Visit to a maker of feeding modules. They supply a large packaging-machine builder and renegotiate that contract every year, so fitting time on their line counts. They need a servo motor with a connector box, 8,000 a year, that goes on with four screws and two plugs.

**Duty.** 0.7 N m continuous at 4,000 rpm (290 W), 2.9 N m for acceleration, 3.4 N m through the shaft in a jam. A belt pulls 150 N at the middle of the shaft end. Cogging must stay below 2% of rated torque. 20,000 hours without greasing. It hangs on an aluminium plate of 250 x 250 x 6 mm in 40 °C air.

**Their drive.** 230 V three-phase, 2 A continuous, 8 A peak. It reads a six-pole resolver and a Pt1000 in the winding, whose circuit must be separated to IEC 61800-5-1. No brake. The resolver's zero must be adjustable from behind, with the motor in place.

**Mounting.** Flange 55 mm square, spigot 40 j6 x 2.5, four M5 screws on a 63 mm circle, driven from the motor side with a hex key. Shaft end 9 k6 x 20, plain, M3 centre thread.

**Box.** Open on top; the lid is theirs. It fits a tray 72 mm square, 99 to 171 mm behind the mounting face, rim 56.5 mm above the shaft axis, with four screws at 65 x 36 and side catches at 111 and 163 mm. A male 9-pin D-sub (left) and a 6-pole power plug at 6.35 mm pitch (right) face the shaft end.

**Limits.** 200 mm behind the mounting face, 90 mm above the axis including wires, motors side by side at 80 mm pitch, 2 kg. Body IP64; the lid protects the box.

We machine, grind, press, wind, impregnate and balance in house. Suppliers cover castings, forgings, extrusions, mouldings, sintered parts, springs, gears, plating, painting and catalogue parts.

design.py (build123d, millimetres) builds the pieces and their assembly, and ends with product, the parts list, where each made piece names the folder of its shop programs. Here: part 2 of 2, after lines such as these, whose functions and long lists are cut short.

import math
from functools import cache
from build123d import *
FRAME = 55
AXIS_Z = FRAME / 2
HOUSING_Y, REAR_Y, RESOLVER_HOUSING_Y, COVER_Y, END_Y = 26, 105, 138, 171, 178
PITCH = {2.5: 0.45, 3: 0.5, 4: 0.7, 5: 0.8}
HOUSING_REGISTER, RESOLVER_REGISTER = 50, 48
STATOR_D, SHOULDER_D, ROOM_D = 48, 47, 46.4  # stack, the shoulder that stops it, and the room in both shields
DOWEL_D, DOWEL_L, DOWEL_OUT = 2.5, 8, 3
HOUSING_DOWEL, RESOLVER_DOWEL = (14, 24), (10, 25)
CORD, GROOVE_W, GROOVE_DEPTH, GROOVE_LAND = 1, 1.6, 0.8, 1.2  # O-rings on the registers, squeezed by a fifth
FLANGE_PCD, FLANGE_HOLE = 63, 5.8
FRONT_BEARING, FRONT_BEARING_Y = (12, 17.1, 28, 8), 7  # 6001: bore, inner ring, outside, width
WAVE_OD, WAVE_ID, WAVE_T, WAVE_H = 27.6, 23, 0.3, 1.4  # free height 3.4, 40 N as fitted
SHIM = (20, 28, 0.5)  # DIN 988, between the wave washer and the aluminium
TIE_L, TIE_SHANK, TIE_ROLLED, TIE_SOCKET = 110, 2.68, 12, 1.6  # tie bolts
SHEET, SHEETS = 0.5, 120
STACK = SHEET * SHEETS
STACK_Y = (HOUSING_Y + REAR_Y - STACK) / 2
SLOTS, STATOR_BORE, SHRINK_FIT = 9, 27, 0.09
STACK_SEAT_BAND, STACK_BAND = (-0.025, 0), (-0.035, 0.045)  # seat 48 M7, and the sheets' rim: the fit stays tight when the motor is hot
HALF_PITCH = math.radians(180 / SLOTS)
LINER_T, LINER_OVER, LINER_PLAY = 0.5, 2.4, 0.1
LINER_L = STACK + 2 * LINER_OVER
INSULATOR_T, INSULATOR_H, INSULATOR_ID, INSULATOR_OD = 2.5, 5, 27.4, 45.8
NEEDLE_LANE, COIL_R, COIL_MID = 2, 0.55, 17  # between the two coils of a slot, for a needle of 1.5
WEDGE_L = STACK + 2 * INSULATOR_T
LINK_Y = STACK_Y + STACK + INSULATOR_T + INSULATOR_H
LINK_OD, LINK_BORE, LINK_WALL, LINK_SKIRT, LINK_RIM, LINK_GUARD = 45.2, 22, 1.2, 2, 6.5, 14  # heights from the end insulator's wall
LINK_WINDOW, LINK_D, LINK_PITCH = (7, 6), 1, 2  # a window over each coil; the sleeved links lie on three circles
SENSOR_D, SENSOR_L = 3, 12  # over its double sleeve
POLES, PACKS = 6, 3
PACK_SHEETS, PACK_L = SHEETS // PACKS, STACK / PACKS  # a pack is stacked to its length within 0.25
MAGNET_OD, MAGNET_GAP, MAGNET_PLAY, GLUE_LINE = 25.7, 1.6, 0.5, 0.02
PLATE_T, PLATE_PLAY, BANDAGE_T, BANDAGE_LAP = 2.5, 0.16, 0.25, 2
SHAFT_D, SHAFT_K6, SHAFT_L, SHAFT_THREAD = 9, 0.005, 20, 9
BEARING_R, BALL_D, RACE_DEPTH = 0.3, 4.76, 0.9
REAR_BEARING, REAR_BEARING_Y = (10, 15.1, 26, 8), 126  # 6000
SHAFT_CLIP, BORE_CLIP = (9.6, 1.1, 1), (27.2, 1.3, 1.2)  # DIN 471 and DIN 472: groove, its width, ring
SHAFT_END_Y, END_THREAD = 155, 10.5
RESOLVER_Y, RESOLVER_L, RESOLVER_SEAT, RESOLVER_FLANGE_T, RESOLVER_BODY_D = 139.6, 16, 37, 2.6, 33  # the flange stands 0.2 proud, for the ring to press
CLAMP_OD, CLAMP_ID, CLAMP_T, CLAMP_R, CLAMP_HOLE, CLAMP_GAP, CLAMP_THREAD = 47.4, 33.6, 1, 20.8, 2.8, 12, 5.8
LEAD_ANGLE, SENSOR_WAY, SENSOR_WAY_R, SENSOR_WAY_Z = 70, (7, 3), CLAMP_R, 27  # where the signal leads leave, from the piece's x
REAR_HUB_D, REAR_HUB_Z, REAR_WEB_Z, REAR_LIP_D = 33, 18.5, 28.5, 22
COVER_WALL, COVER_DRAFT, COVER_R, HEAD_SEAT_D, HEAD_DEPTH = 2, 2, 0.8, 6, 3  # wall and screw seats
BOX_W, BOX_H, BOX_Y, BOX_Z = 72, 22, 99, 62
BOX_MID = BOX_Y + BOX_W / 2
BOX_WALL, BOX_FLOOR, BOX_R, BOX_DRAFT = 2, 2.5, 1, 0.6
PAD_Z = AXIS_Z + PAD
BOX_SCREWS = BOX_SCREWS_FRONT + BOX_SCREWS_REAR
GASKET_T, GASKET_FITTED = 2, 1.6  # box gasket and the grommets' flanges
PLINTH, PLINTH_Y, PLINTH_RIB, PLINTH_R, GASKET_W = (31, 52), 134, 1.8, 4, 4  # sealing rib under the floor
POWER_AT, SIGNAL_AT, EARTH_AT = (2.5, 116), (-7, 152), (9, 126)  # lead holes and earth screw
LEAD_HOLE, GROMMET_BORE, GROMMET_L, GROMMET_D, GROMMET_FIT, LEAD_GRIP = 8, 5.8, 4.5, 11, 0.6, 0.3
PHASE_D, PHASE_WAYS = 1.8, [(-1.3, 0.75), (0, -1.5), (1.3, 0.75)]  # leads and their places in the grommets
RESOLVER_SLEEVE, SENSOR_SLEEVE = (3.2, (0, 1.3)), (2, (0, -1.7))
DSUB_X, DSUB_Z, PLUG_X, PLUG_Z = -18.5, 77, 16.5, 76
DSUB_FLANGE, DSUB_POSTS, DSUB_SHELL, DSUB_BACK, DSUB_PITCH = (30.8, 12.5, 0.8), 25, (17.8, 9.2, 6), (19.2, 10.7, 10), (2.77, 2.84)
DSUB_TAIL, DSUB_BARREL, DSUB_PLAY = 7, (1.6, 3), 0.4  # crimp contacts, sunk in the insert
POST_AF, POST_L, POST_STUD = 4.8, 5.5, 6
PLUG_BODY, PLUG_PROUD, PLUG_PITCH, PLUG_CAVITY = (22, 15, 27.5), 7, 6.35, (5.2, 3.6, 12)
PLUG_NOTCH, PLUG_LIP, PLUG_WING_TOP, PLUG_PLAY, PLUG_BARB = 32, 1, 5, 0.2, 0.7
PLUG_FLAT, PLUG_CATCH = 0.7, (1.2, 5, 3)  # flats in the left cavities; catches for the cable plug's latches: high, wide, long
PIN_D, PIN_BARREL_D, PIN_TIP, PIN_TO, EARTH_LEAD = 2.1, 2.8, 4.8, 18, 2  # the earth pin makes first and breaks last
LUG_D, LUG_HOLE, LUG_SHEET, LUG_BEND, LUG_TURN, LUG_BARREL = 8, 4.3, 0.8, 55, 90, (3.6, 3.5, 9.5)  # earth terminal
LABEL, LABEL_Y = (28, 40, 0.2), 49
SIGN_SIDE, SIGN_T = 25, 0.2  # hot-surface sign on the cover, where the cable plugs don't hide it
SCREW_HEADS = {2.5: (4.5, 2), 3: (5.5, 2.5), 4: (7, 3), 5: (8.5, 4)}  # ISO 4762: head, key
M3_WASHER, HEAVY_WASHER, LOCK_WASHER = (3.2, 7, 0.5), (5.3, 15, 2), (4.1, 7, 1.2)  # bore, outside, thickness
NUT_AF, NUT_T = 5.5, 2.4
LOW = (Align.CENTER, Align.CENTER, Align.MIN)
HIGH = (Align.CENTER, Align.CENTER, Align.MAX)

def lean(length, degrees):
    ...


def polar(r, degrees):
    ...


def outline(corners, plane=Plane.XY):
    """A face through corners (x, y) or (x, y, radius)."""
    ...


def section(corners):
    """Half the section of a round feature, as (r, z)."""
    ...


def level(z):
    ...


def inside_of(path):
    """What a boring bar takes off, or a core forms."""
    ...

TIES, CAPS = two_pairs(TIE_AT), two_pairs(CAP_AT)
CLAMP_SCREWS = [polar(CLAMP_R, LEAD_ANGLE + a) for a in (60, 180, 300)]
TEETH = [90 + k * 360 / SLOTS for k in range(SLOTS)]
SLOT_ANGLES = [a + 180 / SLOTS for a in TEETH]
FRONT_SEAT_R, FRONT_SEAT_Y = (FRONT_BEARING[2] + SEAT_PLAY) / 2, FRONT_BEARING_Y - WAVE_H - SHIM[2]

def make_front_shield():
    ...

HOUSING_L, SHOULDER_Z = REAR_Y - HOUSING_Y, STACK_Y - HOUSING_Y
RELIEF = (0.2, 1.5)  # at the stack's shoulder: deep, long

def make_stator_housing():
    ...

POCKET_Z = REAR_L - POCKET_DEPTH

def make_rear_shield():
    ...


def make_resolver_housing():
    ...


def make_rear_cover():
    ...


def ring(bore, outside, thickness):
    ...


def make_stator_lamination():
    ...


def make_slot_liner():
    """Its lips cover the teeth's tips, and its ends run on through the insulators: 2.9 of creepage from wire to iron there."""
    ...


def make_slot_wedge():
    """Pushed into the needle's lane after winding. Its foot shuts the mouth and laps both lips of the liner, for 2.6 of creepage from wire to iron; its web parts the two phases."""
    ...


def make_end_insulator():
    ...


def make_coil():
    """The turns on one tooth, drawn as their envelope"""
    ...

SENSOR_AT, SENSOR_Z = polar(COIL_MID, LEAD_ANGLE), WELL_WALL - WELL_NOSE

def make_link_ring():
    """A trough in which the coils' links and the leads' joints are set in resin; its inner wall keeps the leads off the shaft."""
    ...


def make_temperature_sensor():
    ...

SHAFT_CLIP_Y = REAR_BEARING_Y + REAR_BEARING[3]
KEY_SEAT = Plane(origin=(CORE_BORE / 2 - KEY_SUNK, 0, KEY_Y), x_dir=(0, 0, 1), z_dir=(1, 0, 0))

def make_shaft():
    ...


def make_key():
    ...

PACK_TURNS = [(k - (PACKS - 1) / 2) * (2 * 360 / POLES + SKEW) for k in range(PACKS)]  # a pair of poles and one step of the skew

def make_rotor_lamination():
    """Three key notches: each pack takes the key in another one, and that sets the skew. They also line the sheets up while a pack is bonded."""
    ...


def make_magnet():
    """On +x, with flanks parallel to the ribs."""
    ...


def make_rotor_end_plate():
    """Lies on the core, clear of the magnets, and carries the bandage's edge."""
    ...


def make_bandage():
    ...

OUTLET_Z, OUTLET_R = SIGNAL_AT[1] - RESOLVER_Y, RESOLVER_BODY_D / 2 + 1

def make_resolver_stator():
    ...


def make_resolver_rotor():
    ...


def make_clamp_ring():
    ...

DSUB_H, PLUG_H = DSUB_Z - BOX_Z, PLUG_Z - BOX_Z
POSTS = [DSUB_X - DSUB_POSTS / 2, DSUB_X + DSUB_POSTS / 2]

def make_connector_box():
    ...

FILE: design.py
def make_box_gasket():
    with BuildPart() as gasket:
        with BuildSketch():
            for grow, mode in ((GASKET_W, Mode.ADD), (-GASKET_W, Mode.SUBTRACT)):
                RectangleRounded(PLINTH[0] + grow, PLINTH[1] + grow, PLINTH_R + grow / 2, mode=mode)
        extrude(amount=GASKET_T)
    return gasket.part


def grommet(leads):
    """A cup that is pushed into a lead hole; its top grips each lead, and the box presses its flange down"""
    bore, stem = GROMMET_BORE / 2, (LEAD_HOLE + GROMMET_FIT) / 2
    with BuildPart() as cup:
        revolve(section([(0, 0), (bore, 0), (bore, 1 - GROMMET_L), (bore + 0.4, -GROMMET_L), (stem - 0.5, -GROMMET_L), (stem, 1 - GROMMET_L), (stem, 0), (GROMMET_D / 2, 0), (GROMMET_D / 2, GASKET_T), (0, GASKET_T)]), Axis.Z)
        for d, place in leads:
            with Locations(place):
                Cylinder((d - LEAD_GRIP) / 2, GASKET_T, align=LOW, mode=Mode.SUBTRACT)
    return cup.part


def make_power_grommet():
    return grommet([(PHASE_D, place) for place in PHASE_WAYS])


def make_signal_grommet():
    return grommet([RESOLVER_SLEEVE, SENSOR_SLEEVE])


def make_rating_label():
    with BuildPart() as label:
        with BuildSketch():
            RectangleRounded(*LABEL[:2], 1)
        extrude(amount=LABEL[2])
    return label.part


def make_warning_sign():
    """A triangle that stands point up on the cover."""
    with BuildPart() as sign:
        extrude(outline([(*polar(SIGN_SIDE / math.sqrt(3), angle), 1) for angle in (90, 210, 330)]), SIGN_T)
    return sign.part


# ---------------------------------------------------------------- connectors; z = 0 is the wall's outer face, +z points out
DSUB_PINS = [((k - (n - 1) / 2) * DSUB_PITCH[0], row * DSUB_PITCH[1] / 2) for row, n in ((1, 5), (-1, 4)) for k in range(n)]
CAVITIES = [(column * PLUG_PITCH, row * PLUG_PITCH / 2) for row in (1, -1) for column in (-1, 0, 1)]
PIN_W, PIN_PE, PIN_U, PIN_V = CAVITIES[2], CAVITIES[1], CAVITIES[3], CAVITIES[5]


def d_shape(width, height, z=0):
    narrow = width / 2 - lean(height, 10)
    return outline([(x, y, 0.3 * height) for x, y in ((-narrow, -height / 2), (narrow, -height / 2), (width / 2 + 0.4, height / 2), (-width / 2 - 0.4, height / 2))], level(z))


def make_dsub_shell():
    with BuildPart() as shell:
        with BuildSketch():
            RectangleRounded(*DSUB_FLANGE[:2], 1)
            with Locations((-DSUB_POSTS / 2, 0), (DSUB_POSTS / 2, 0)):
                Circle(M3_WASHER[0] / 2, mode=Mode.SUBTRACT)
        extrude(amount=DSUB_FLANGE[2])
        extrude(d_shape(*DSUB_SHELL[:2]), DSUB_FLANGE[2] + DSUB_SHELL[2])
        extrude(d_shape(DSUB_SHELL[0] - 0.9, DSUB_SHELL[1] - 0.9), DSUB_FLANGE[2] + DSUB_SHELL[2], mode=Mode.SUBTRACT)
    return shell.part


def make_dsub_insert():
    with BuildPart() as insert:
        extrude(d_shape(*DSUB_BACK[:2]), -DSUB_BACK[2])
        extrude(d_shape(DSUB_SHELL[0] - 0.9, DSUB_SHELL[1] - 0.9), DSUB_FLANGE[2])
        with Locations(*DSUB_PINS):
            Hole(0.5)
        with Locations(*[(x, y, -DSUB_BARREL[1]) for x, y in DSUB_PINS]):
            Cylinder(DSUB_BARREL[0] / 2 + 0.15, DSUB_BACK[2], align=HIGH, mode=Mode.SUBTRACT)
    return insert.part


def make_dsub_pin():
    with BuildPart() as pin:
        tip = DSUB_FLANGE[2] + DSUB_SHELL[2] - 0.6
        revolve(inside_of([(DSUB_BARREL[0] / 2, -DSUB_TAIL), (DSUB_BARREL[0] / 2, -DSUB_BARREL[1]), (0.5, -DSUB_BARREL[1]), (0.5, tip, 0.4)]), Axis.Z)
    return pin.part


def make_jack_post():
    with BuildPart() as post:
        with BuildSketch():
            RegularPolygon(POST_AF / 2, 6, major_radius=False, rotation=30)
        extrude(amount=POST_L)
        Cylinder(3 / 2, POST_STUD, align=HIGH)
        with Locations((0, 0, POST_L)):
            Cylinder(2.85 / 2, POST_L - 1, align=HIGH, mode=Mode.SUBTRACT)  # 4-40 UNC, for the cable plug's screws
    return post.part


def make_plug_housing():
    width, height, length = PLUG_BODY
    wing, wall = PLUG_NOTCH / 2 - PLUG_PLAY, BOX_WALL + 0.4
    with BuildPart() as plug:
        with BuildSketch(level(PLUG_PROUD)):
            RectangleRounded(width, height, 1)
        extrude(amount=-length)
        with Locations((0, -height / 2, 0)):
            Box(2 * wing, height / 2 + PLUG_WING_TOP, BOX_WALL - 0.5, align=(Align.CENTER, Align.MIN, Align.MAX))  # fills the notch
            Box(PLUG_NOTCH + 2, height / 2, 1.5, align=(Align.CENTER, Align.MIN, Align.MIN))  # stops on the wall
        for side in (-1, 1):  # latches, which spring out behind the wall
            tip, root = PLUG_NOTCH / 2 + PLUG_BARB, width / 2 - 0.5
            latch = [(tip, -wall), (tip - 0.6, -9), (root, -15), (root, -13.2), (tip - 1.8, -8.4), (tip - 1.3, -wall)]
            extrude(outline([(side * x, z) for x, z in latch], Plane.XZ), PLUG_WING_TOP - 0.2, both=True)
            start, back = PLUG_PROUD - 0.5, PLUG_PROUD - 0.5 - PLUG_CATCH[2]  # catches, behind which the cable plug's latches hook
            catch = [(root, start), (width / 2, start), (width / 2 + PLUG_CATCH[0], back + 0.6), (width / 2 + PLUG_CATCH[0], back), (root, back)]
            extrude(outline([(side * x, z) for x, z in catch], Plane.XZ), PLUG_CATCH[1] / 2, both=True)
        with BuildSketch(level(PLUG_PROUD)):  # the left pair of cavities has flats: the cable plug goes in one way up only
            with Locations(*CAVITIES):
                Circle(PLUG_CAVITY[0] / 2)
            with Locations((PLUG_FLAT - PLUG_PITCH - PLUG_CAVITY[0] / 2, 0)):
                Rectangle(PLUG_PITCH, height, align=(Align.MAX, Align.CENTER), mode=Mode.SUBTRACT)
        extrude(amount=-PLUG_CAVITY[2], mode=Mode.SUBTRACT)
        with Locations(*[(x, y, PLUG_PROUD) for x, y in CAVITIES]):
            Cylinder(PIN_D / 2, length, align=HIGH, mode=Mode.SUBTRACT)
        with Locations(*[(x, y, PLUG_PROUD - length) for x, y in CAVITIES]):
            Cylinder(PLUG_CAVITY[1] / 2, PLUG_CAVITY[2], align=LOW, mode=Mode.SUBTRACT)
    return plug.part


def make_plug_pin(tip):
    shoulder = PLUG_PROUD - PLUG_BODY[2] + PLUG_CAVITY[2]
    with BuildPart() as pin:
        revolve(inside_of([(PIN_BARREL_D / 2, -PIN_TO), (PIN_BARREL_D / 2, shoulder), (PIN_D / 2, shoulder), (PIN_D / 2, tip, 0.8)]), Axis.Z)
    return pin.part


LUG_AXIS = Plane(origin=(LUG_D / 2 + 0.6, 0, LUG_SHEET / 2), x_dir=(0, 1, 0), z_dir=(math.cos(math.radians(LUG_BEND)), 0, math.sin(math.radians(LUG_BEND))))


def make_earth_terminal():
    barrel, start, end = LUG_BARREL
    with BuildPart() as terminal:
        with BuildSketch():
            Circle(LUG_D / 2)
            Rectangle(LUG_AXIS.origin.X + 0.3, 3, align=(Align.MIN, Align.CENTER))
            Circle(LUG_HOLE / 2, mode=Mode.SUBTRACT)
        extrude(amount=LUG_SHEET)
        with Locations(LUG_AXIS):
            Box(3, LUG_SHEET, start + 0.5, align=LOW)
        with Locations(LUG_AXIS.offset(start)):
            Cylinder(barrel / 2, end - start, align=LOW)  # crimped on the wire
    return terminal.part


# ---------------------------------------------------------------- standard parts
def make_socket_screw(d, length):
    head, key = SCREW_HEADS[d]
    with BuildPart() as screw:
        revolve(inside_of([(0.38 * d, -length), (d / 2, 0.12 * d - length), (d / 2, 0), (head / 2, 0), (head / 2, 0.9 * d), (head / 2 - 0.08 * d, d)]), Axis.Z)
        with BuildSketch(level(d)):
            RegularPolygon(key / 2, 6, major_radius=False)
        extrude(amount=-0.55 * d, mode=Mode.SUBTRACT)
    return screw.part


def make_tie_bolt():
    """Longer than any standard M3 screw; the thread is rolled on its thin shank"""
    head, key = SCREW_HEADS[3]
    with BuildPart() as bolt:
        revolve(inside_of([(TIE_SHANK / 2, -TIE_L), (TIE_SHANK / 2, 0, 0.15), (head / 2, 0), (head / 2, 3, 0.3)]), Axis.Z)
        with Locations((0, 0, -TIE_L)):
            Cylinder(3 / 2, TIE_ROLLED, align=LOW)
        with BuildSketch(level(3)):
            RegularPolygon(key / 2, 6, major_radius=False)
        extrude(amount=-TIE_SOCKET, mode=Mode.SUBTRACT)
    return bolt.part


def make_dowel():
    with BuildPart() as dowel:
        Cylinder(DOWEL_D / 2, DOWEL_L, align=LOW)
        chamfer(dowel.edges().filter_by(GeomType.CIRCLE), 0.2)
    return dowel.part


def make_nut():
    with BuildPart() as nut:
        with BuildSketch():
            RegularPolygon(NUT_AF / 2, 6, major_radius=False)
            Circle(3 / 2, mode=Mode.SUBTRACT)
        extrude(amount=NUT_T)
    return nut.part


def raceway(size, play):
    """The track of the balls."""
    _, land, _, width = size
    with BuildSketch(Plane.XZ) as track:
        with Locations((land / 2 + BALL_D / 2 - RACE_DEPTH, width / 2)):
            Circle(BALL_D / 2 + play)
    return track.sketch


def make_inner_ring(size):
    bore, land, _, width = size
    with BuildPart() as inner:
        revolve(section([(bore / 2, 0, BEARING_R), (land / 2, 0), (land / 2, width), (bore / 2, width, BEARING_R)]), Axis.Z)
        revolve(raceway(size, 0.02), Axis.Z, mode=Mode.SUBTRACT)
    return inner.part


def make_outer_ring(size):
    """Balls, cage and both seals are drawn as one with this ring"""
    _, land, outside, width = size
    seal, race, rim = land / 2 + 0.05, outside / 2 - 2.2, outside / 2
    with BuildPart() as outer:
        revolve(section([(seal, 0.3), (race, 0.3), (race, 0), (rim, 0, BEARING_R), (rim, width, BEARING_R), (race, width), (race, width - 0.3), (seal, width - 0.3)]), Axis.Z)
        revolve(raceway(size, 0), Axis.Z)
    return outer.part


def make_o_ring(bore_d):
    """Stretched onto its register, between the groove's floor and the bore."""
    with BuildPart() as o_ring:
        Torus((bore_d - GROOVE_DEPTH) / 2, CORD / 2)
    return o_ring.part


def wave_edge(radius):
    turns = [math.radians(10 * i) for i in range(36)]
    wave = (WAVE_H - WAVE_T) / 2
    return Edge.make_spline([(radius * math.cos(a), radius * math.sin(a), wave + wave * math.cos(3 * a)) for a in turns], periodic=True)


def make_wave_washer():
    with BuildPart() as washer:
        extrude(Face.make_surface_from_curves(wave_edge(WAVE_ID / 2), wave_edge(WAVE_OD / 2)), amount=WAVE_T, dir=(0, 0, 1))
    return washer.part


def make_bore_circlip():
    outer, lug, back, hole, gap = BORE_CLIP[0] / 2, 4.7, 2.8, 2, 5.3  # DIN 472
    reach, across = outer - lug + hole, gap / 2 + hole
    turn = math.asin(across / reach)
    with BuildPart() as clip:
        with BuildSketch() as flat:
            Circle(outer + back)
            with Locations((0, -0.2 * back)):
                Circle(outer - 0.8 * back, mode=Mode.SUBTRACT)
            with Locations(Location((0, 0, 0), (0, 0, math.degrees(turn)))):
                with Locations((-gap / 4, -outer)):
                    Rectangle(2 * hole + gap / 2, 2 * lug)
            mirror(about=Plane.YZ)
            Circle(outer, mode=Mode.INTERSECT)
            Rectangle(gap, 2 * outer, align=(Align.CENTER, Align.MAX), mode=Mode.SUBTRACT)
            fillet(flat.vertices(), 0.2 * back)
            with Locations(*[(side * across, -reach * math.cos(turn)) for side in (-1, 1)]):
                Circle(hole / 2, mode=Mode.SUBTRACT)
        extrude(amount=BORE_CLIP[2])
    return clip.part


def make_shaft_circlip():
    inner, lug, back, hole, wide, gap = SHAFT_CLIP[0] / 2, 3.3, 1.8, 1.5, 3, 2.4  # DIN 471
    across = (gap + wide) / 2
    with BuildPart() as clip:
        with BuildSketch() as flat:
            with Locations((0, 0.2 * back)):
                Circle(inner + 0.8 * back)
            with Locations((-across, -0.6 * inner), (across, -0.6 * inner)):
                Rectangle(wide, inner + lug, align=(Align.CENTER, Align.MAX))
            Circle(inner + lug, mode=Mode.INTERSECT)
            Circle(inner, mode=Mode.SUBTRACT)
            Rectangle(gap, inner + 2 * lug, align=(Align.CENTER, Align.MAX), mode=Mode.SUBTRACT)
            fillet(flat.vertices(), 0.15 * back)
            down = math.sqrt((inner + lug - hole) ** 2 - across**2)
            with Locations((-across, -down), (across, -down)):
                Circle(hole / 2, mode=Mode.SUBTRACT)
        extrude(amount=SHAFT_CLIP[2])
    return clip.part


# ---------------------------------------------------------------- places
def axial(y, turn=0, at=(0, 0)):
    """On the motor's axis at a station, z to the rear and y up."""
    return Plane(origin=(0, y, AXIS_Z), x_dir=(-1, 0, 0), z_dir=(0, 1, 0)).location * Location((*at, 0), (0, 0, turn))


def on_wall(x, z, out=0, at=(0, 0)):
    """On the box's front wall, z toward the shaft end and y up."""
    return Location((x + at[0], BOX_Y - out, z + at[1]), (90, 0, 0))


FLIP = Location((0, 0, 0), (0, 180, 0))
RING_AT = GROOVE_LAND + GROOVE_W / 2
EARTH_PLACE = Location((*EARTH_AT, PAD_Z), (0, 0, LUG_TURN))
CLAMP_Y = RESOLVER_Y + RESOLVER_FLANGE_T
BOX_SEAT = BOX_Z + BOX_FLOOR
NUT_SEAT = BOX_WALL + lean(BOX_H - DSUB_H + NUT_AF / 2, BOX_DRAFT)


# ---------------------------------------------------------------- wiring
FORWARD, REARWARD, UP = (0, -1, 0), (0, 1, 0), (0, 0, 1)
TROUGH_Y = LINK_Y + LINK_SKIRT + LINK_WALL


def round_axis(r, angle, y):
    x, z = polar(r, angle)
    return -x, y, AXIS_Z + z


def cable(d, colour, *way):
    """Each place on the way is a point, or a point and a direction; a bare point is passed smoothly."""
    points = [Vector(place[0] if len(place) == 2 else place) for place in way]
    through = []
    for k, place in enumerate(way):
        heading = Vector(place[1]) if len(place) == 2 else (points[k + 1] - points[k]).normalized() + (points[k] - points[k - 1]).normalized()
        through.append(["frame", [round(v, 2) for v in points[k]], [round(v, 3) for v in heading.normalized()]])
    return {"d": d, "finish": colour, "through": through}


def through_grommet(place, shift, low=PAD_Z - GROMMET_L + 1, high=BOX_Z + 1):
    return [((place[0] + shift[0], place[1] + shift[1], z), UP) for z in (low, high)]


def into_plug(cavity):
    x, z = PLUG_X + cavity[0], PLUG_Z + cavity[1]
    return ((x, BOX_Y - PLUG_PROUD + PLUG_BODY[2] + 0.5, z), FORWARD), ((x, BOX_Y + PIN_TO, z), FORWARD)


def into_dsub(pin):
    return [((DSUB_X + DSUB_PINS[pin][0], BOX_Y + depth, DSUB_Z + DSUB_PINS[pin][1]), FORWARD) for depth in (DSUB_BACK[2] + 0.5, DSUB_TAIL)]


def coil_end(angle, phase):
    """Where a wire leaves a rear coil end; each phase has its own circle."""
    r = COIL_MID + (phase - 1) * LINK_PITCH
    return round_axis(r, angle, STACK_Y + STACK + INSULATOR_T + lean(r, 180 / SLOTS) - NEEDLE_LANE / 2 / math.cos(HALF_PITCH) - 0.2)


def along_circle(r, angle, y):
    return round_axis(r, angle, y), (math.sin(math.radians(angle)), 0, math.cos(math.radians(angle)))


def phase_lead(colour, phase, run, loop, cavity):
    return cable(PHASE_D, colour, (coil_end(TEETH[phase] - 4, phase), REARWARD), *run, *through_grommet(POWER_AT, PHASE_WAYS[phase]), *loop, *into_plug(cavity))


def coil_link(first, last):
    """Winding wire in a glass sleeve, from one coil's end to another's through the link ring's trough"""
    phase, start, end = first % 3, TEETH[first], TEETH[last]
    arc = [start + k * 180 / SLOTS for k in range(1, 2 * (last - first))]
    along = [along_circle(COIL_MID + (phase - 1) * LINK_PITCH, a, TROUGH_Y + 2.5 * LINK_D) for a in arc]
    return cable(LINK_D, "#efe6cf plastic", (coil_end(start + 2, phase), REARWARD), *along, (coil_end(end - 2, phase), FORWARD))


def wiring():
    lug = (EARTH_PLACE * LUG_AXIS.offset(LUG_BARREL[2]).location)
    resolver_end, resolver_way = Vector(-16.5, 149, 75.5), Vector(-0.6, -0.45, 0.65)
    sensor_end, sensor_way = Vector(-8.5, 144, 73), Vector(-0.15, -1, 0.05)
    cores = [("yellow", 0, (-2.2, -0.8)), ("green", 1, (-1.6, 0.4)), ("blue", 5, (-0.6, -1.8)), ("red", 2, (0, 1.2)), ("violet", 3, (1, 0.6)), ("dark red", 6, (1.4, -0.6))]
    return [
        phase_lead("black plastic", 0, [((-0.8, 108.5, 42.6), (0.1, 1, 0.05))], [((0.3, 123, 69), REARWARD), ((-1.5, 145, 67), REARWARD), ((4.5, 151.5, 69), (1, 0, 0.45)), ((10.5, 145, 72), (0, -1, 0.15)), (11, 130, 73.5)], PIN_U),
        phase_lead("orange plastic", 1, [((9.3, 107.5, 41.4), (-0.35, 1, 0.05)), ((4.8, 113, 44.2), (-1, 0.55, 1))], [((2.5, 121.5, 71.5), (0, 1, 0.3)), (4, 133, 73.5), (12, 139, 75.5), (21, 131, 74.5)], PIN_V),
        phase_lead("red plastic", 2, [((18.2, 108, 32.5), (-0.1, 1, 0.15)), ((14.3, 114.5, 37), (-0.75, 0.45, 0.7)), ((7.2, 116.6, 43.5), (-1, 0.1, 1))], [((4.6, 123, 69), (0.3, 1, 0.1)), (9.5, 133, 69.5), (19, 142.5, 70), (26, 140.5, 76), (24, 129, 80)], PIN_W),
        cable(2.8, "#cfe05a plastic", (tuple(lug.position), tuple(lug.z_axis.direction)), (14.5, 145, 71), (23, 155.5, 75.5), (26, 162.5, 85), (24.5, 158, 98),
              (22, 146, 105.5), (18, 135.5, 104), (15, 131, 96), ((15.3, 129.8, 88), (0.02, -0.25, -1)), *into_plug(PIN_PE)),
        *[coil_link(first, first + 3) for first in range(6)],  # three coils in series make a phase; no link passes the sensor
        coil_link(6, 7), coil_link(7, 8),  # star point
        cable(RESOLVER_SLEEVE[0], "#e8c04a plastic", (round_axis(OUTLET_R, LEAD_ANGLE, SIGNAL_AT[1] + 1), (-0.2, 0, 1)), *through_grommet(SIGNAL_AT, RESOLVER_SLEEVE[1], high=PAD_Z + GASKET_T + 2), (-9.6, 152.4, 68), (tuple(resolver_end), tuple(resolver_way))),
        *[cable(0.9, f"{colour} plastic", (tuple(resolver_end + Vector(0.4 * dx, -0.4 * dx, 0.4 * dz)), tuple(resolver_way)), (-19.5 + dx, 141, 78 + dz), (-20 + dx, 124, 76 + dz), *into_dsub(pin)) for colour, pin, (dx, dz) in cores],
        cable(SENSOR_SLEEVE[0], "#e8c04a plastic", (round_axis(COIL_MID, LEAD_ANGLE, LINK_Y + SENSOR_Z + SENSOR_L), REARWARD), round_axis(19.6, LEAD_ANGLE, 122),
              (round_axis(SENSOR_WAY_R - 0.1, LEAD_ANGLE, REAR_Y + REAR_WEB_Z), REARWARD), (round_axis(SENSOR_WAY_R - 0.1, LEAD_ANGLE, CLAMP_Y + 2), REARWARD),
              ((SIGNAL_AT[0], 148.5, 48.7), (0, 1, 1)), *through_grommet(SIGNAL_AT, SENSOR_SLEEVE[1], PAD_Z - 2, BOX_SEAT + 1.5), (tuple(sensor_end), tuple(sensor_way))),
        cable(0.9, "#b86a70 plastic", (tuple(sensor_end + Vector(-0.45, 0, 0)), tuple(sensor_way)), (-9.5, 130, 72), (-11, 119, 76), *into_dsub(4)),
        cable(0.9, "white plastic", (tuple(sensor_end + Vector(0.45, 0, 0)), tuple(sensor_way)), (-5, 130, 71), (-8, 119, 72.3), *into_dsub(8)),
    ]


def copies(name, count):
    return [f"{name}-{k + 1}" for k in range(count)]


if __name__ == "__main__":
    stator_lamination, rotor_lamination = make_stator_lamination(), make_rotor_lamination()
    liner, wedge, insulator, coil = make_slot_liner(), make_slot_wedge(), make_end_insulator(), make_coil()
    magnet, end_plate, dowel = make_magnet(), make_rotor_end_plate(), make_dowel()
    tie_bolt, cover_screw = make_tie_bolt(), make_socket_screw(3, 45)
    clamp_screw, box_screw, box_washer = make_socket_screw(2.5, 6), make_socket_screw(3, 16), ring(*M3_WASHER)
    o_ring, resolver_o_ring = make_o_ring(HOUSING_REGISTER), make_o_ring(RESOLVER_REGISTER)
    dsub_pin, plug_pin, post, nut = make_dsub_pin(), make_plug_pin(PIN_TIP), make_jack_post(), make_nut()
    sheets = [STACK_Y + k * SHEET for k in range(SHEETS)]
    magnets = [(STACK_Y + k * PACK_L + MAGNET_PLAY / 2, turn + pole * 360 / POLES) for k, turn in enumerate(PACK_TURNS) for pole in range(POLES)]
    dowels = [(HOUSING_Y - DOWEL_OUT, HOUSING_DOWEL), (REAR_Y + DOWEL_OUT - DOWEL_L, HOUSING_DOWEL), (RESOLVER_HOUSING_Y + DOWEL_OUT - DOWEL_L, RESOLVER_DOWEL)]

    assembly = Compound(children=[
        axial(0) * make_front_shield(),  # Front shield-1
        axial(HOUSING_Y) * make_stator_housing(),  # Stator housing-1
        axial(REAR_Y) * make_rear_shield(),  # Rear shield-1
        axial(RESOLVER_HOUSING_Y) * make_resolver_housing(),  # Resolver housing-1
        axial(COVER_Y) * make_rear_cover(),  # Rear cover-1
        *[axial(y) * o_ring for y in (HOUSING_Y + RING_AT, REAR_Y - RING_AT)],  # Housing O-ring
        *[axial(y) * resolver_o_ring for y in (RESOLVER_HOUSING_Y + RING_AT, COVER_Y - RING_AT)],  # Resolver O-ring
        *[axial(y, at=place) * dowel for y, place in dowels],  # Dowel
        *[axial(REAR_Y + POCKET_Z, at=place) * tie_bolt for place in TIES],  # Tie bolt
        *[axial(END_Y - HEAD_DEPTH, at=place) * cover_screw for place in CAPS],  # Cover screw
        *[axial(y) * stator_lamination for y in sheets],  # Stator lamination
        *[axial(STACK_Y - LINER_OVER, angle) * liner for angle in SLOT_ANGLES],  # Slot liner
        *[place * insulator for place in (axial(STACK_Y) * FLIP, axial(STACK_Y + STACK))],  # End insulator
        *[axial(STACK_Y, angle) * coil for angle in TEETH],  # Coil
        *[axial(STACK_Y - INSULATOR_T, angle) * wedge for angle in SLOT_ANGLES],  # Slot wedge
        axial(LINK_Y) * make_link_ring(),  # Link ring-1
        axial(LINK_Y + SENSOR_Z, at=SENSOR_AT) * make_temperature_sensor(),  # Temperature sensor-1
        axial(0) * make_shaft(),  # Shaft-1
        axial(0) * KEY_SEAT.location * make_key(),  # Key-1
        *[axial(y, PACK_TURNS[k // PACK_SHEETS]) * rotor_lamination for k, y in enumerate(sheets)],  # Rotor lamination
        *[axial(y, angle) * magnet for y, angle in magnets],  # Magnet
        *[place * end_plate for place in (axial(STACK_Y), axial(STACK_Y + STACK) * FLIP)],  # Rotor end plate
        axial(STACK_Y - BANDAGE_LAP) * make_bandage(),  # Bandage-1
        axial(FRONT_BEARING_Y) * make_inner_ring(FRONT_BEARING),  # Front bearing inner ring-1
        axial(FRONT_BEARING_Y) * make_outer_ring(FRONT_BEARING),  # Front bearing outer ring-1
        axial(FRONT_SEAT_Y) * ring(*SHIM),  # Shim-1
        axial(FRONT_BEARING_Y - WAVE_H) * make_wave_washer(),  # Wave washer-1
        axial(REAR_BEARING_Y) * make_inner_ring(REAR_BEARING),  # Rear bearing inner ring-1
        axial(REAR_BEARING_Y) * make_outer_ring(REAR_BEARING),  # Rear bearing outer ring-1
        axial(SHAFT_CLIP_Y) * make_bore_circlip(),  # Bore circlip-1
        axial(SHAFT_CLIP_Y) * make_shaft_circlip(),  # Shaft circlip-1
        axial(RESOLVER_Y) * make_resolver_stator(),  # Resolver stator-1
        axial(RESOLVER_Y) * make_resolver_rotor(),  # Resolver rotor-1
        axial(RESOLVER_Y + RESOLVER_L) * ring(*HEAVY_WASHER),  # Resolver washer-1
        axial(RESOLVER_Y + RESOLVER_L + HEAVY_WASHER[2]) * make_socket_screw(5, 10),  # Resolver screw-1
        axial(CLAMP_Y) * make_clamp_ring(),  # Clamp ring-1
        *[axial(CLAMP_Y + CLAMP_T, at=place) * clamp_screw for place in CLAMP_SCREWS],  # Clamp screw
        Location((*POWER_AT, PAD_Z)) * make_power_grommet(),  # Power grommet-1
        Location((*SIGNAL_AT, PAD_Z)) * make_signal_grommet(),  # Signal grommet-1
        Location((0, PLINTH_Y, PAD_Z)) * make_box_gasket(),  # Box gasket-1
        Location((0, BOX_MID, BOX_Z)) * make_connector_box(),  # Connector box-1
        *[Location((*place, BOX_SEAT)) * box_washer for place in BOX_SCREWS],  # Box washer
        *[Location((*place, BOX_SEAT + M3_WASHER[2])) * box_screw for place in BOX_SCREWS],  # Box screw
        EARTH_PLACE * make_earth_terminal(),  # Earth terminal-1
        Location((*EARTH_AT, PAD_Z + LUG_SHEET)) * ring(*LOCK_WASHER),  # Earth washer-1
        Location((*EARTH_AT, PAD_Z + LUG_SHEET + LOCK_WASHER[2])) * make_socket_screw(4, 8),  # Earth screw-1
        on_wall(DSUB_X, DSUB_Z) * make_dsub_shell(),  # D-sub shell-1
        on_wall(DSUB_X, DSUB_Z) * make_dsub_insert(),  # D-sub insert-1
        *[on_wall(DSUB_X, DSUB_Z, at=place) * dsub_pin for place in DSUB_PINS],  # D-sub pin
        *[on_wall(x, DSUB_Z, DSUB_FLANGE[2]) * post for x in POSTS],  # Jack post
        *[on_wall(x, DSUB_Z, -NUT_SEAT - NUT_T) * Location((0, 0, 0), (0, 0, 30)) * nut for x in POSTS],  # Post nut
        on_wall(PLUG_X, PLUG_Z) * make_plug_housing(),  # Power plug-1
        *[on_wall(PLUG_X, PLUG_Z, at=place) * plug_pin for place in (PIN_U, PIN_V, PIN_W)],  # Power pin
        on_wall(PLUG_X, PLUG_Z, at=PIN_PE) * make_plug_pin(PIN_TIP + EARTH_LEAD),  # Earth pin-1
        Location((0, LABEL_Y, FRAME)) * make_rating_label(),  # Rating label-1
        axial(END_Y) * make_warning_sign(),  # Warning sign-1
    ])

    stator_sheets, rotor_sheets = copies("Stator lamination", SHEETS), copies("Rotor lamination", SHEETS)
    magnet_names, coil_names = copies("Magnet", len(magnets)), copies("Coil", SLOTS)
    packs = [rotor_sheets[k * PACK_SHEETS:(k + 1) * PACK_SHEETS] for k in range(PACKS)]
    resolver = "frameless resolver size 15, 6 poles, 7 V 10 kHz, ratio 0.5"
    dsub = "D-sub connector DE-9 male with crimp contacts, 5 A"
    plug = "power connector 6-pole, 6.35 pitch, polarised and locking, panel latches, with three crimp pins and a leading earth pin, 600 V 12 A"

    def made(folder, material, finish):
        return {"folder": folder, "material": material, "finish": finish}

    def bought(name, material, finish, grams, **more):
        return {"bought": name, "material": material, "finish": finish, "grams": grams, **more}

    def put(names, way, travel):
        return {"put": [names] if isinstance(names, str) else names, "from": way, "travel": travel}

    def pack_steps(k):
        """The sheets are stacked on a keyed mandrel and baked; then the pack takes its magnets."""
        own = list(zip(magnet_names, magnets))[k * POLES:(k + 1) * POLES]
        return [{"put": packs[k][:1]}, *[put(sheet, REARWARD, 2) for sheet in packs[k][1:]], *[put(name, (-polar(1, angle)[0], 0, polar(1, angle)[1]), 5) for name, (_, angle) in own]]

    def thread(male, d, start, end):
        return {"male": male, "d": d, "pitch": PITCH[d], "from": [0, 0, start], "to": [0, 0, end]}

    product = {
        "name": "Servo motor with connector box",
        "yearly": 8000,
        "pieces": {
            "Front shield": made("front_shield", "aluminium A380", "aluminium"),
            "Stator housing": made("stator_housing", "aluminium 6063-T6", "aluminium"),
            "Rear shield": made("rear_shield", "aluminium A380", "aluminium"),
            "Resolver housing": made("resolver_housing", "aluminium A380", "aluminium"),
            "Rear cover": made("rear_cover", "aluminium A380", "black paint"),
            "Stator lamination": made("stator_lamination", "electrical steel M400-50A", "steel"),
            "Slot liner": made("slot_liner", "PPSU", "#efe6cf plastic"),
            "Slot wedge": made("slot_wedge", "PPSU", "#d9b36a plastic"),
            "Link ring": made("link_ring", "PPS-GF40", "#5a4632 plastic"),
            "End insulator": made("end_insulator", "PPS-GF40", "#5a4632 plastic"),
            "Shaft": made("shaft", "steel C45", "bright steel"),
            "Rotor lamination": made("rotor_lamination", "electrical steel M400-50A", "steel"),
            "Rotor end plate": made("rotor_end_plate", "PPS-GF40", "#5a4632 plastic"),
            "Tie bolt": {**made("tie_bolt", "bolt steel 23MnB4", "zinc steel"), "threads": [thread(True, 3, TIE_ROLLED - TIE_L, -TIE_L)]},
            "Clamp ring": made("clamp_ring", "steel DC01", "zinc steel"),
            "Power grommet": made("power_grommet", "rubber FKM", "black rubber"),
            "Signal grommet": made("signal_grommet", "rubber FKM", "black rubber"),
            "Box gasket": made("box_gasket", "rubber FKM", "black rubber"),
            "Connector box": made("connector_box", "PA6-GF30 V0", "#24242b plastic"),
            "Rating label": made("rating_label", "PET", "white plastic"),
            "Coil": bought("enamelled copper wire 0.4, class 180, 58 turns, impregnated", "copper", "copper", 11),  # only the wire is bought; the maker winds it
            "Temperature sensor": bought("winding temperature sensor Pt1000 in a double shrink sleeve, 3 x 12, tested at 4 kV, with sleeved leads", "ceramic", "white plastic", 0.2),
            "Magnet": bought("arc magnet NdFeB N38SH, 25.7 x 21 x 19.5, nickel plated", "neodymium", "nickel", 3.6),
            "Bandage": bought("glass banding tape with epoxy resin, 0.25 thick", "glass fibre and epoxy", "#c9b77c plastic", 2.5),  # only the tape is bought; the maker winds and cures it
            "Resolver stator": bought(resolver, "laminated steel and copper", "steel", 62),
            "Resolver rotor": bought(resolver, "laminated steel and copper", "steel", 29),
            "Front bearing inner ring": {"bought": "BEARING 6001"},  # both bearings: clearance C3, light-contact seals of FKM, polyurea grease for 160 C

            "Front bearing outer ring": {"bought": "BEARING 6001", "finish": "blackened steel"},  # both are 2RS: bright rings with black rubber seals
            "Rear bearing inner ring": {"bought": "BEARING 6000"},
            "Rear bearing outer ring": {"bought": "BEARING 6000", "finish": "blackened steel"},
            "Wave washer": bought("wave spring washer for bearing 6001, 27.6 x 23 x 0.3, 40 N", "spring steel", "bright steel", 0.43, flexible=True),
            "Shim": bought("shim ring 20 x 28 x 0.5, steel, DIN 988", "steel strip, cold rolled", "blackened steel", 1.2),
            "Bore circlip": bought("bore circlip DIN 472 26 x 1.2, groove 27.2 x 1.3", "spring steel", "blackened spring steel", 1.6),
            "Shaft circlip": bought("shaft circlip DIN 471 10 x 1, groove 9.6 x 1.1", "spring steel", "blackened spring steel", 0.43),
            "Key": bought("parallel key DIN6885 A 3 x 3 x 36, steel C45", "steel C45", "bright steel", 2.5),
            "Dowel": {"bought": "ISO2338 2.5x8"},
            "Housing O-ring": {"bought": "ORING 48x1", "material": "rubber FKM"},
            "Resolver O-ring": {"bought": "ORING 46x1", "material": "rubber FKM"},
            "Cover screw": {"bought": "ISO4762 M3x45", "finish": "zinc steel"},
            "Resolver screw": {"bought": "ISO4762 M5x10"},
            "Resolver washer": bought("heavy washer DIN 7349 M5, 5.3 x 15 x 2", "steel", "zinc steel", 2.4),
            "Clamp screw": {"bought": "ISO4762 M2.5x6"},
            "Box screw": {"bought": "ISO4762 M3x16", "finish": "zinc steel"},
            "Box washer": {"bought": "ISO7089 M3"},
            "Earth screw": {"bought": "ISO4762 M4x8", "finish": "zinc steel"},
            "Earth washer": bought("spring lock washer M4, DIN 7980, square section, 4.1 x 7 x 1.2", "zinc steel", "zinc steel", 0.19),
            "Earth terminal": bought("crimp ring terminal M4, 1.5 mm2, bare, angled", "copper, tinned", "tin", 0.7),
            "D-sub shell": bought(dsub, "steel", "nickel", 2.5),
            "D-sub insert": bought(dsub, "PBT-GF30", "black plastic", 2.5),
            "D-sub pin": bought(dsub, "brass", "gold", 0.12),
            "Jack post": bought("D-sub jack post 4-40, 5.5 long, stud M3 x 6", "brass", "nickel", 1, threads=[thread(True, 3, 0, -POST_STUD)]),
            "Post nut": {"bought": "ISO4032 M3"},
            "Power plug": bought(plug, "PA6 V0", "#f6f3e8 plastic", 6),
            "Power pin": bought(plug, "brass", "tin", 0.5),
            "Earth pin": bought(plug, "brass", "tin", 0.5),
            "Warning sign": bought("warning sign ISO 7010 W017, hot surface, side 25, self-adhesive polyester for 150 C", "PET", "yellow plastic", 0.07),
        },
        "bodies": {
            "frame": [],
            "rotor": ["Shaft-1", "Key-1", *rotor_sheets, *magnet_names, *copies("Rotor end plate", 2), "Bandage-1", "Front bearing inner ring-1", "Rear bearing inner ring-1",
                      "Shaft circlip-1", "Resolver rotor-1", "Resolver washer-1", "Resolver screw-1"],
        },
        "joins": [
            *[[a, b, "glue"] for a, b in zip(stator_sheets, stator_sheets[1:])],  # bonding varnish
            *[[sheet, "Stator housing-1", "press"] for sheet in stator_sheets[round(RELIEF[1] / SHEET):]],  # shrunk, not pressed: the housing goes on at 200 C
            *[[name, stator_sheets[SHEETS // 2], "glue"] for name in copies("Slot liner", SLOTS)],  # impregnating resin bonds this and the next three lines' pieces wherever they touch
            ["End insulator-1", stator_sheets[0], "glue"], ["End insulator-2", stator_sheets[-1], "glue"],
            *[[name, f"Slot liner-{k + 1}", "glue"] for names in (coil_names, copies("Slot wedge", SLOTS)) for k, name in enumerate(names)],
            ["Link ring-1", "End insulator-2", "glue"], ["Temperature sensor-1", "Link ring-1", "glue"],
            *[[a, b, "glue"] for pack in packs for a, b in zip(pack, pack[1:])],  # bonding varnish
            *[[name, "Shaft-1", "glue"] for name in ["Key-1", *rotor_sheets]],  # retaining compound for 175 C
            *[[name, packs[k // POLES][PACK_SHEETS // 2], "glue"] for k, name in enumerate(magnet_names)],  # each to all the sheets under it
            *[[name, "Shaft-1", "glue"] for name in copies("Rotor end plate", 2)],
            *[["Bandage-1", name, "glue"] for name in magnet_names + copies("Rotor end plate", 2)],
            ["Front bearing inner ring-1", "Shaft-1", "press"], ["Rear bearing inner ring-1", "Shaft-1", "press"],
            ["Dowel-1", "Stator housing-1", "press"], ["Dowel-2", "Stator housing-1", "press"], ["Dowel-3", "Rear shield-1", "press"],
            ["Bore circlip-1", "Rear shield-1", "snap"], ["Shaft circlip-1", "Shaft-1", "snap"],
            ["Power grommet-1", "Rear shield-1", "press"], ["Signal grommet-1", "Resolver housing-1", "press"],
            ["Power plug-1", "Connector box-1", "snap"],
            # Thread lock, which can be undone and also seals the through holes; the box's screws take 0.25 N m, which the plastic bears
            ["Resolver screw-1", "Shaft-1", "glue"], ["Earth screw-1", "Rear shield-1", "glue"],
            *[[name, "Front shield-1", "glue"] for name in copies("Tie bolt", 4)],
            *[[name, "Rear shield-1", "glue"] for name in copies("Clamp screw", 3) + copies("Cover screw", 4)],
            *[[name, "Rear shield-1", "glue"] for name in copies("Box screw", 2)],
            *[[name, "Resolver housing-1", "glue"] for name in copies("Box screw", 4)[2:]],
            *[[name, post_name, "glue"] for name, post_name in zip(copies("Post nut", 2), copies("Jack post", 2))],
            ["Rating label-1", "Stator housing-1", "glue"],
            ["Warning sign-1", "Rear cover-1", "glue"],
        ],
        "joints": [{"name": "shaft", "type": "hinge", "on": "frame", "moves": "rotor", "at": [0, FRONT_BEARING_Y, AXIS_Z], "axis": [0, 1, 0]}],
        # At the shaft and hot, on an aluminium plate of 250 x 250 x 6: 0.70 N m at 1.75 A and 4000 rpm; 2.9 N m within 8 A, where the teeth saturate
        "drives": [{"joint": "shaft", "by": ["Coil-1", "Magnet-2"], "rated": 0.7, "peak": 2.9, "speed": 24000, "brake": False}],
        # Rails, all from the inverter in the machine's cabinet, which is fused, limits the current, trips on the sensor and takes the torque off at a stop:
        # motor: three phases of 230 V, 1.75 A (8 A peak), by the power plug and the black, orange and red leads of 0.75 mm2; two cavities stay empty, as there is no brake
        # earth: by the power plug and the green-yellow wire of 1.5 mm2, to its own screw in the rear shield
        # resolver: 7 V 10 kHz 50 mA out, sine and cosine back, by six pins of the D-sub and the thick sleeve
        # temperature sensor: 1 mA, by two pins of the D-sub and the thin sleeve; its own sleeves and the well part it from the winding (IEC 61800-5-1)
        "cables": wiring(),  # insulation and sleeves for 180 C
        # The rotor is magnetised and balanced before it goes in, and the resolver is turned to its zero before it is clamped
        "order": [
            {"group": "stator", "steps": [
                {"put": stator_sheets[:1]},
                *[put(sheet, REARWARD, 2) for sheet in stator_sheets[1:]],
                put(copies("Slot liner", SLOTS), REARWARD, LINER_L + 2),
                put("End insulator-1", FORWARD, 5),
                put("End insulator-2", REARWARD, 5),
                {"put": coil_names, "in_place": "wound"},
                put(copies("Slot wedge", SLOTS), REARWARD, WEDGE_L + 8),
                put("Link ring-1", REARWARD, 8),
                put("Temperature sensor-1", REARWARD, 18)]},
            *[{"group": f"pack {k + 1}", "steps": pack_steps(k)} for k in range(PACKS)],
            {"group": "rotor", "steps": [
                {"put": ["Shaft-1"]},
                put("Rotor end plate-1", REARWARD, 125),
                put("Key-1", (-1, 0, 0), 10),
                *[put(f"@pack {k + 1}", REARWARD, SHAFT_END_Y + 1 - STACK_Y - k * PACK_L) for k in range(PACKS)],
                put("Rotor end plate-2", REARWARD, 65),
                {"put": ["Bandage-1"], "in_place": "wound"},
                put(["Front bearing inner ring-1", "Front bearing outer ring-1"], FORWARD, 40)]},
            {"group": "rear end", "steps": [
                {"put": ["Rear shield-1"]},
                put("Dowel-3", REARWARD, 10),
                put(["Rear bearing inner ring-1", "Rear bearing outer ring-1"], REARWARD, 20),
                put("Bore circlip-1", REARWARD, 12),
                put("Housing O-ring-2", FORWARD, 5),
                put("Resolver O-ring-1", REARWARD, 5)]},
            {"group": "front end", "steps": [
                {"put": ["Front shield-1"]},
                put("Housing O-ring-1", REARWARD, 5),
                put("Shim-1", REARWARD, 28),
                put("Wave washer-1", REARWARD, 28)]},
            {"group": "cover", "steps": [{"put": ["Rear cover-1"]}, put("Resolver O-ring-2", FORWARD, 5)]},
            {"put": ["Stator housing-1"]},
            put("@stator", REARWARD, 80),
            put("Dowel-1", FORWARD, 8),
            put("Dowel-2", REARWARD, 8),
            put("@rear end", REARWARD, 20),  # the stator's leads are threaded through the shield before it is pushed home, while the bore is still empty
            put("@rotor", FORWARD, 135),  # on a guide, into the rear bearing, whose inner ring is backed from behind
            put("Shaft circlip-1", REARWARD, 25),
            put("@front end", FORWARD, 55),
            put(copies("Tie bolt", 4), REARWARD, 125),
            put(["Resolver stator-1", "Resolver rotor-1"], REARWARD, 20),
            put("Resolver washer-1", REARWARD, 5),
            put("Resolver screw-1", REARWARD, 12),
            put("Clamp ring-1", REARWARD, 20),
            put(copies("Clamp screw", 3), REARWARD, 22),
            put("Resolver housing-1", REARWARD, 25),
            put("@cover", REARWARD, 8),
            put(copies("Cover screw", 4), REARWARD, 50),
            put(["Power grommet-1", "Signal grommet-1"], UP, 8),
            put("Earth terminal-1", UP, 5),
            put("Earth washer-1", UP, 5),
            put("Earth screw-1", UP, 12),
            put("Box gasket-1", UP, 12),
            put("Connector box-1", UP, 15),
            put(copies("Box washer", 4), UP, 22),
            put(copies("Box screw", 4), UP, 35),  # one lies under the power plug, which unlatches by hand
            put(["D-sub shell-1", "D-sub insert-1", *copies("D-sub pin", len(DSUB_PINS))], FORWARD, 12),
            put(copies("Jack post", 2), FORWARD, 8),
            put(copies("Post nut", 2), REARWARD, 5),
            put(["Power plug-1", *copies("Power pin", 3), "Earth pin-1"], FORWARD, 25),
            put("Rating label-1", UP, 3),
            put("Warning sign-1", REARWARD, 3),
        ],
        "show": [{"move": {"shaft": 1080}, "seconds": 2}, {"move": {"shaft": 1170}, "seconds": 0.7}, {"move": {"shaft": 1260}, "seconds": 0.7}, {"move": {"shaft": 0}, "seconds": 2.6}],
        "stands": False,
        "mounted": ["Front shield-1"],
        "tolerances": {
            "Stator housing": {"features": [{"at": [STATOR_D / 2, 0, HOUSING_L / 2], "size": list(STACK_SEAT_BAND)}]},
            "Stator lamination": {"features": [{"at": [(STATOR_D + SHRINK_FIT) / 2, 0, SHEET / 2], "size": list(STACK_BAND)}]},
        },
        "spec": {
            "grams": 1800,
            "size": [END_Y + SIGN_T + SHAFT_L, None, None], "volts": 230, "watts": 290,
            "mates": [["Front shield-1", f"PCD {FLANGE_PCD}"]],
            "loads": [{"joint": "shaft", "newton_metres": 3.4}, {"on": "Shaft-1", "newtons": 150, "way": [0, 0, -1], "at": [0, -SHAFT_L / 2, AXIS_Z]}],
        },
    }
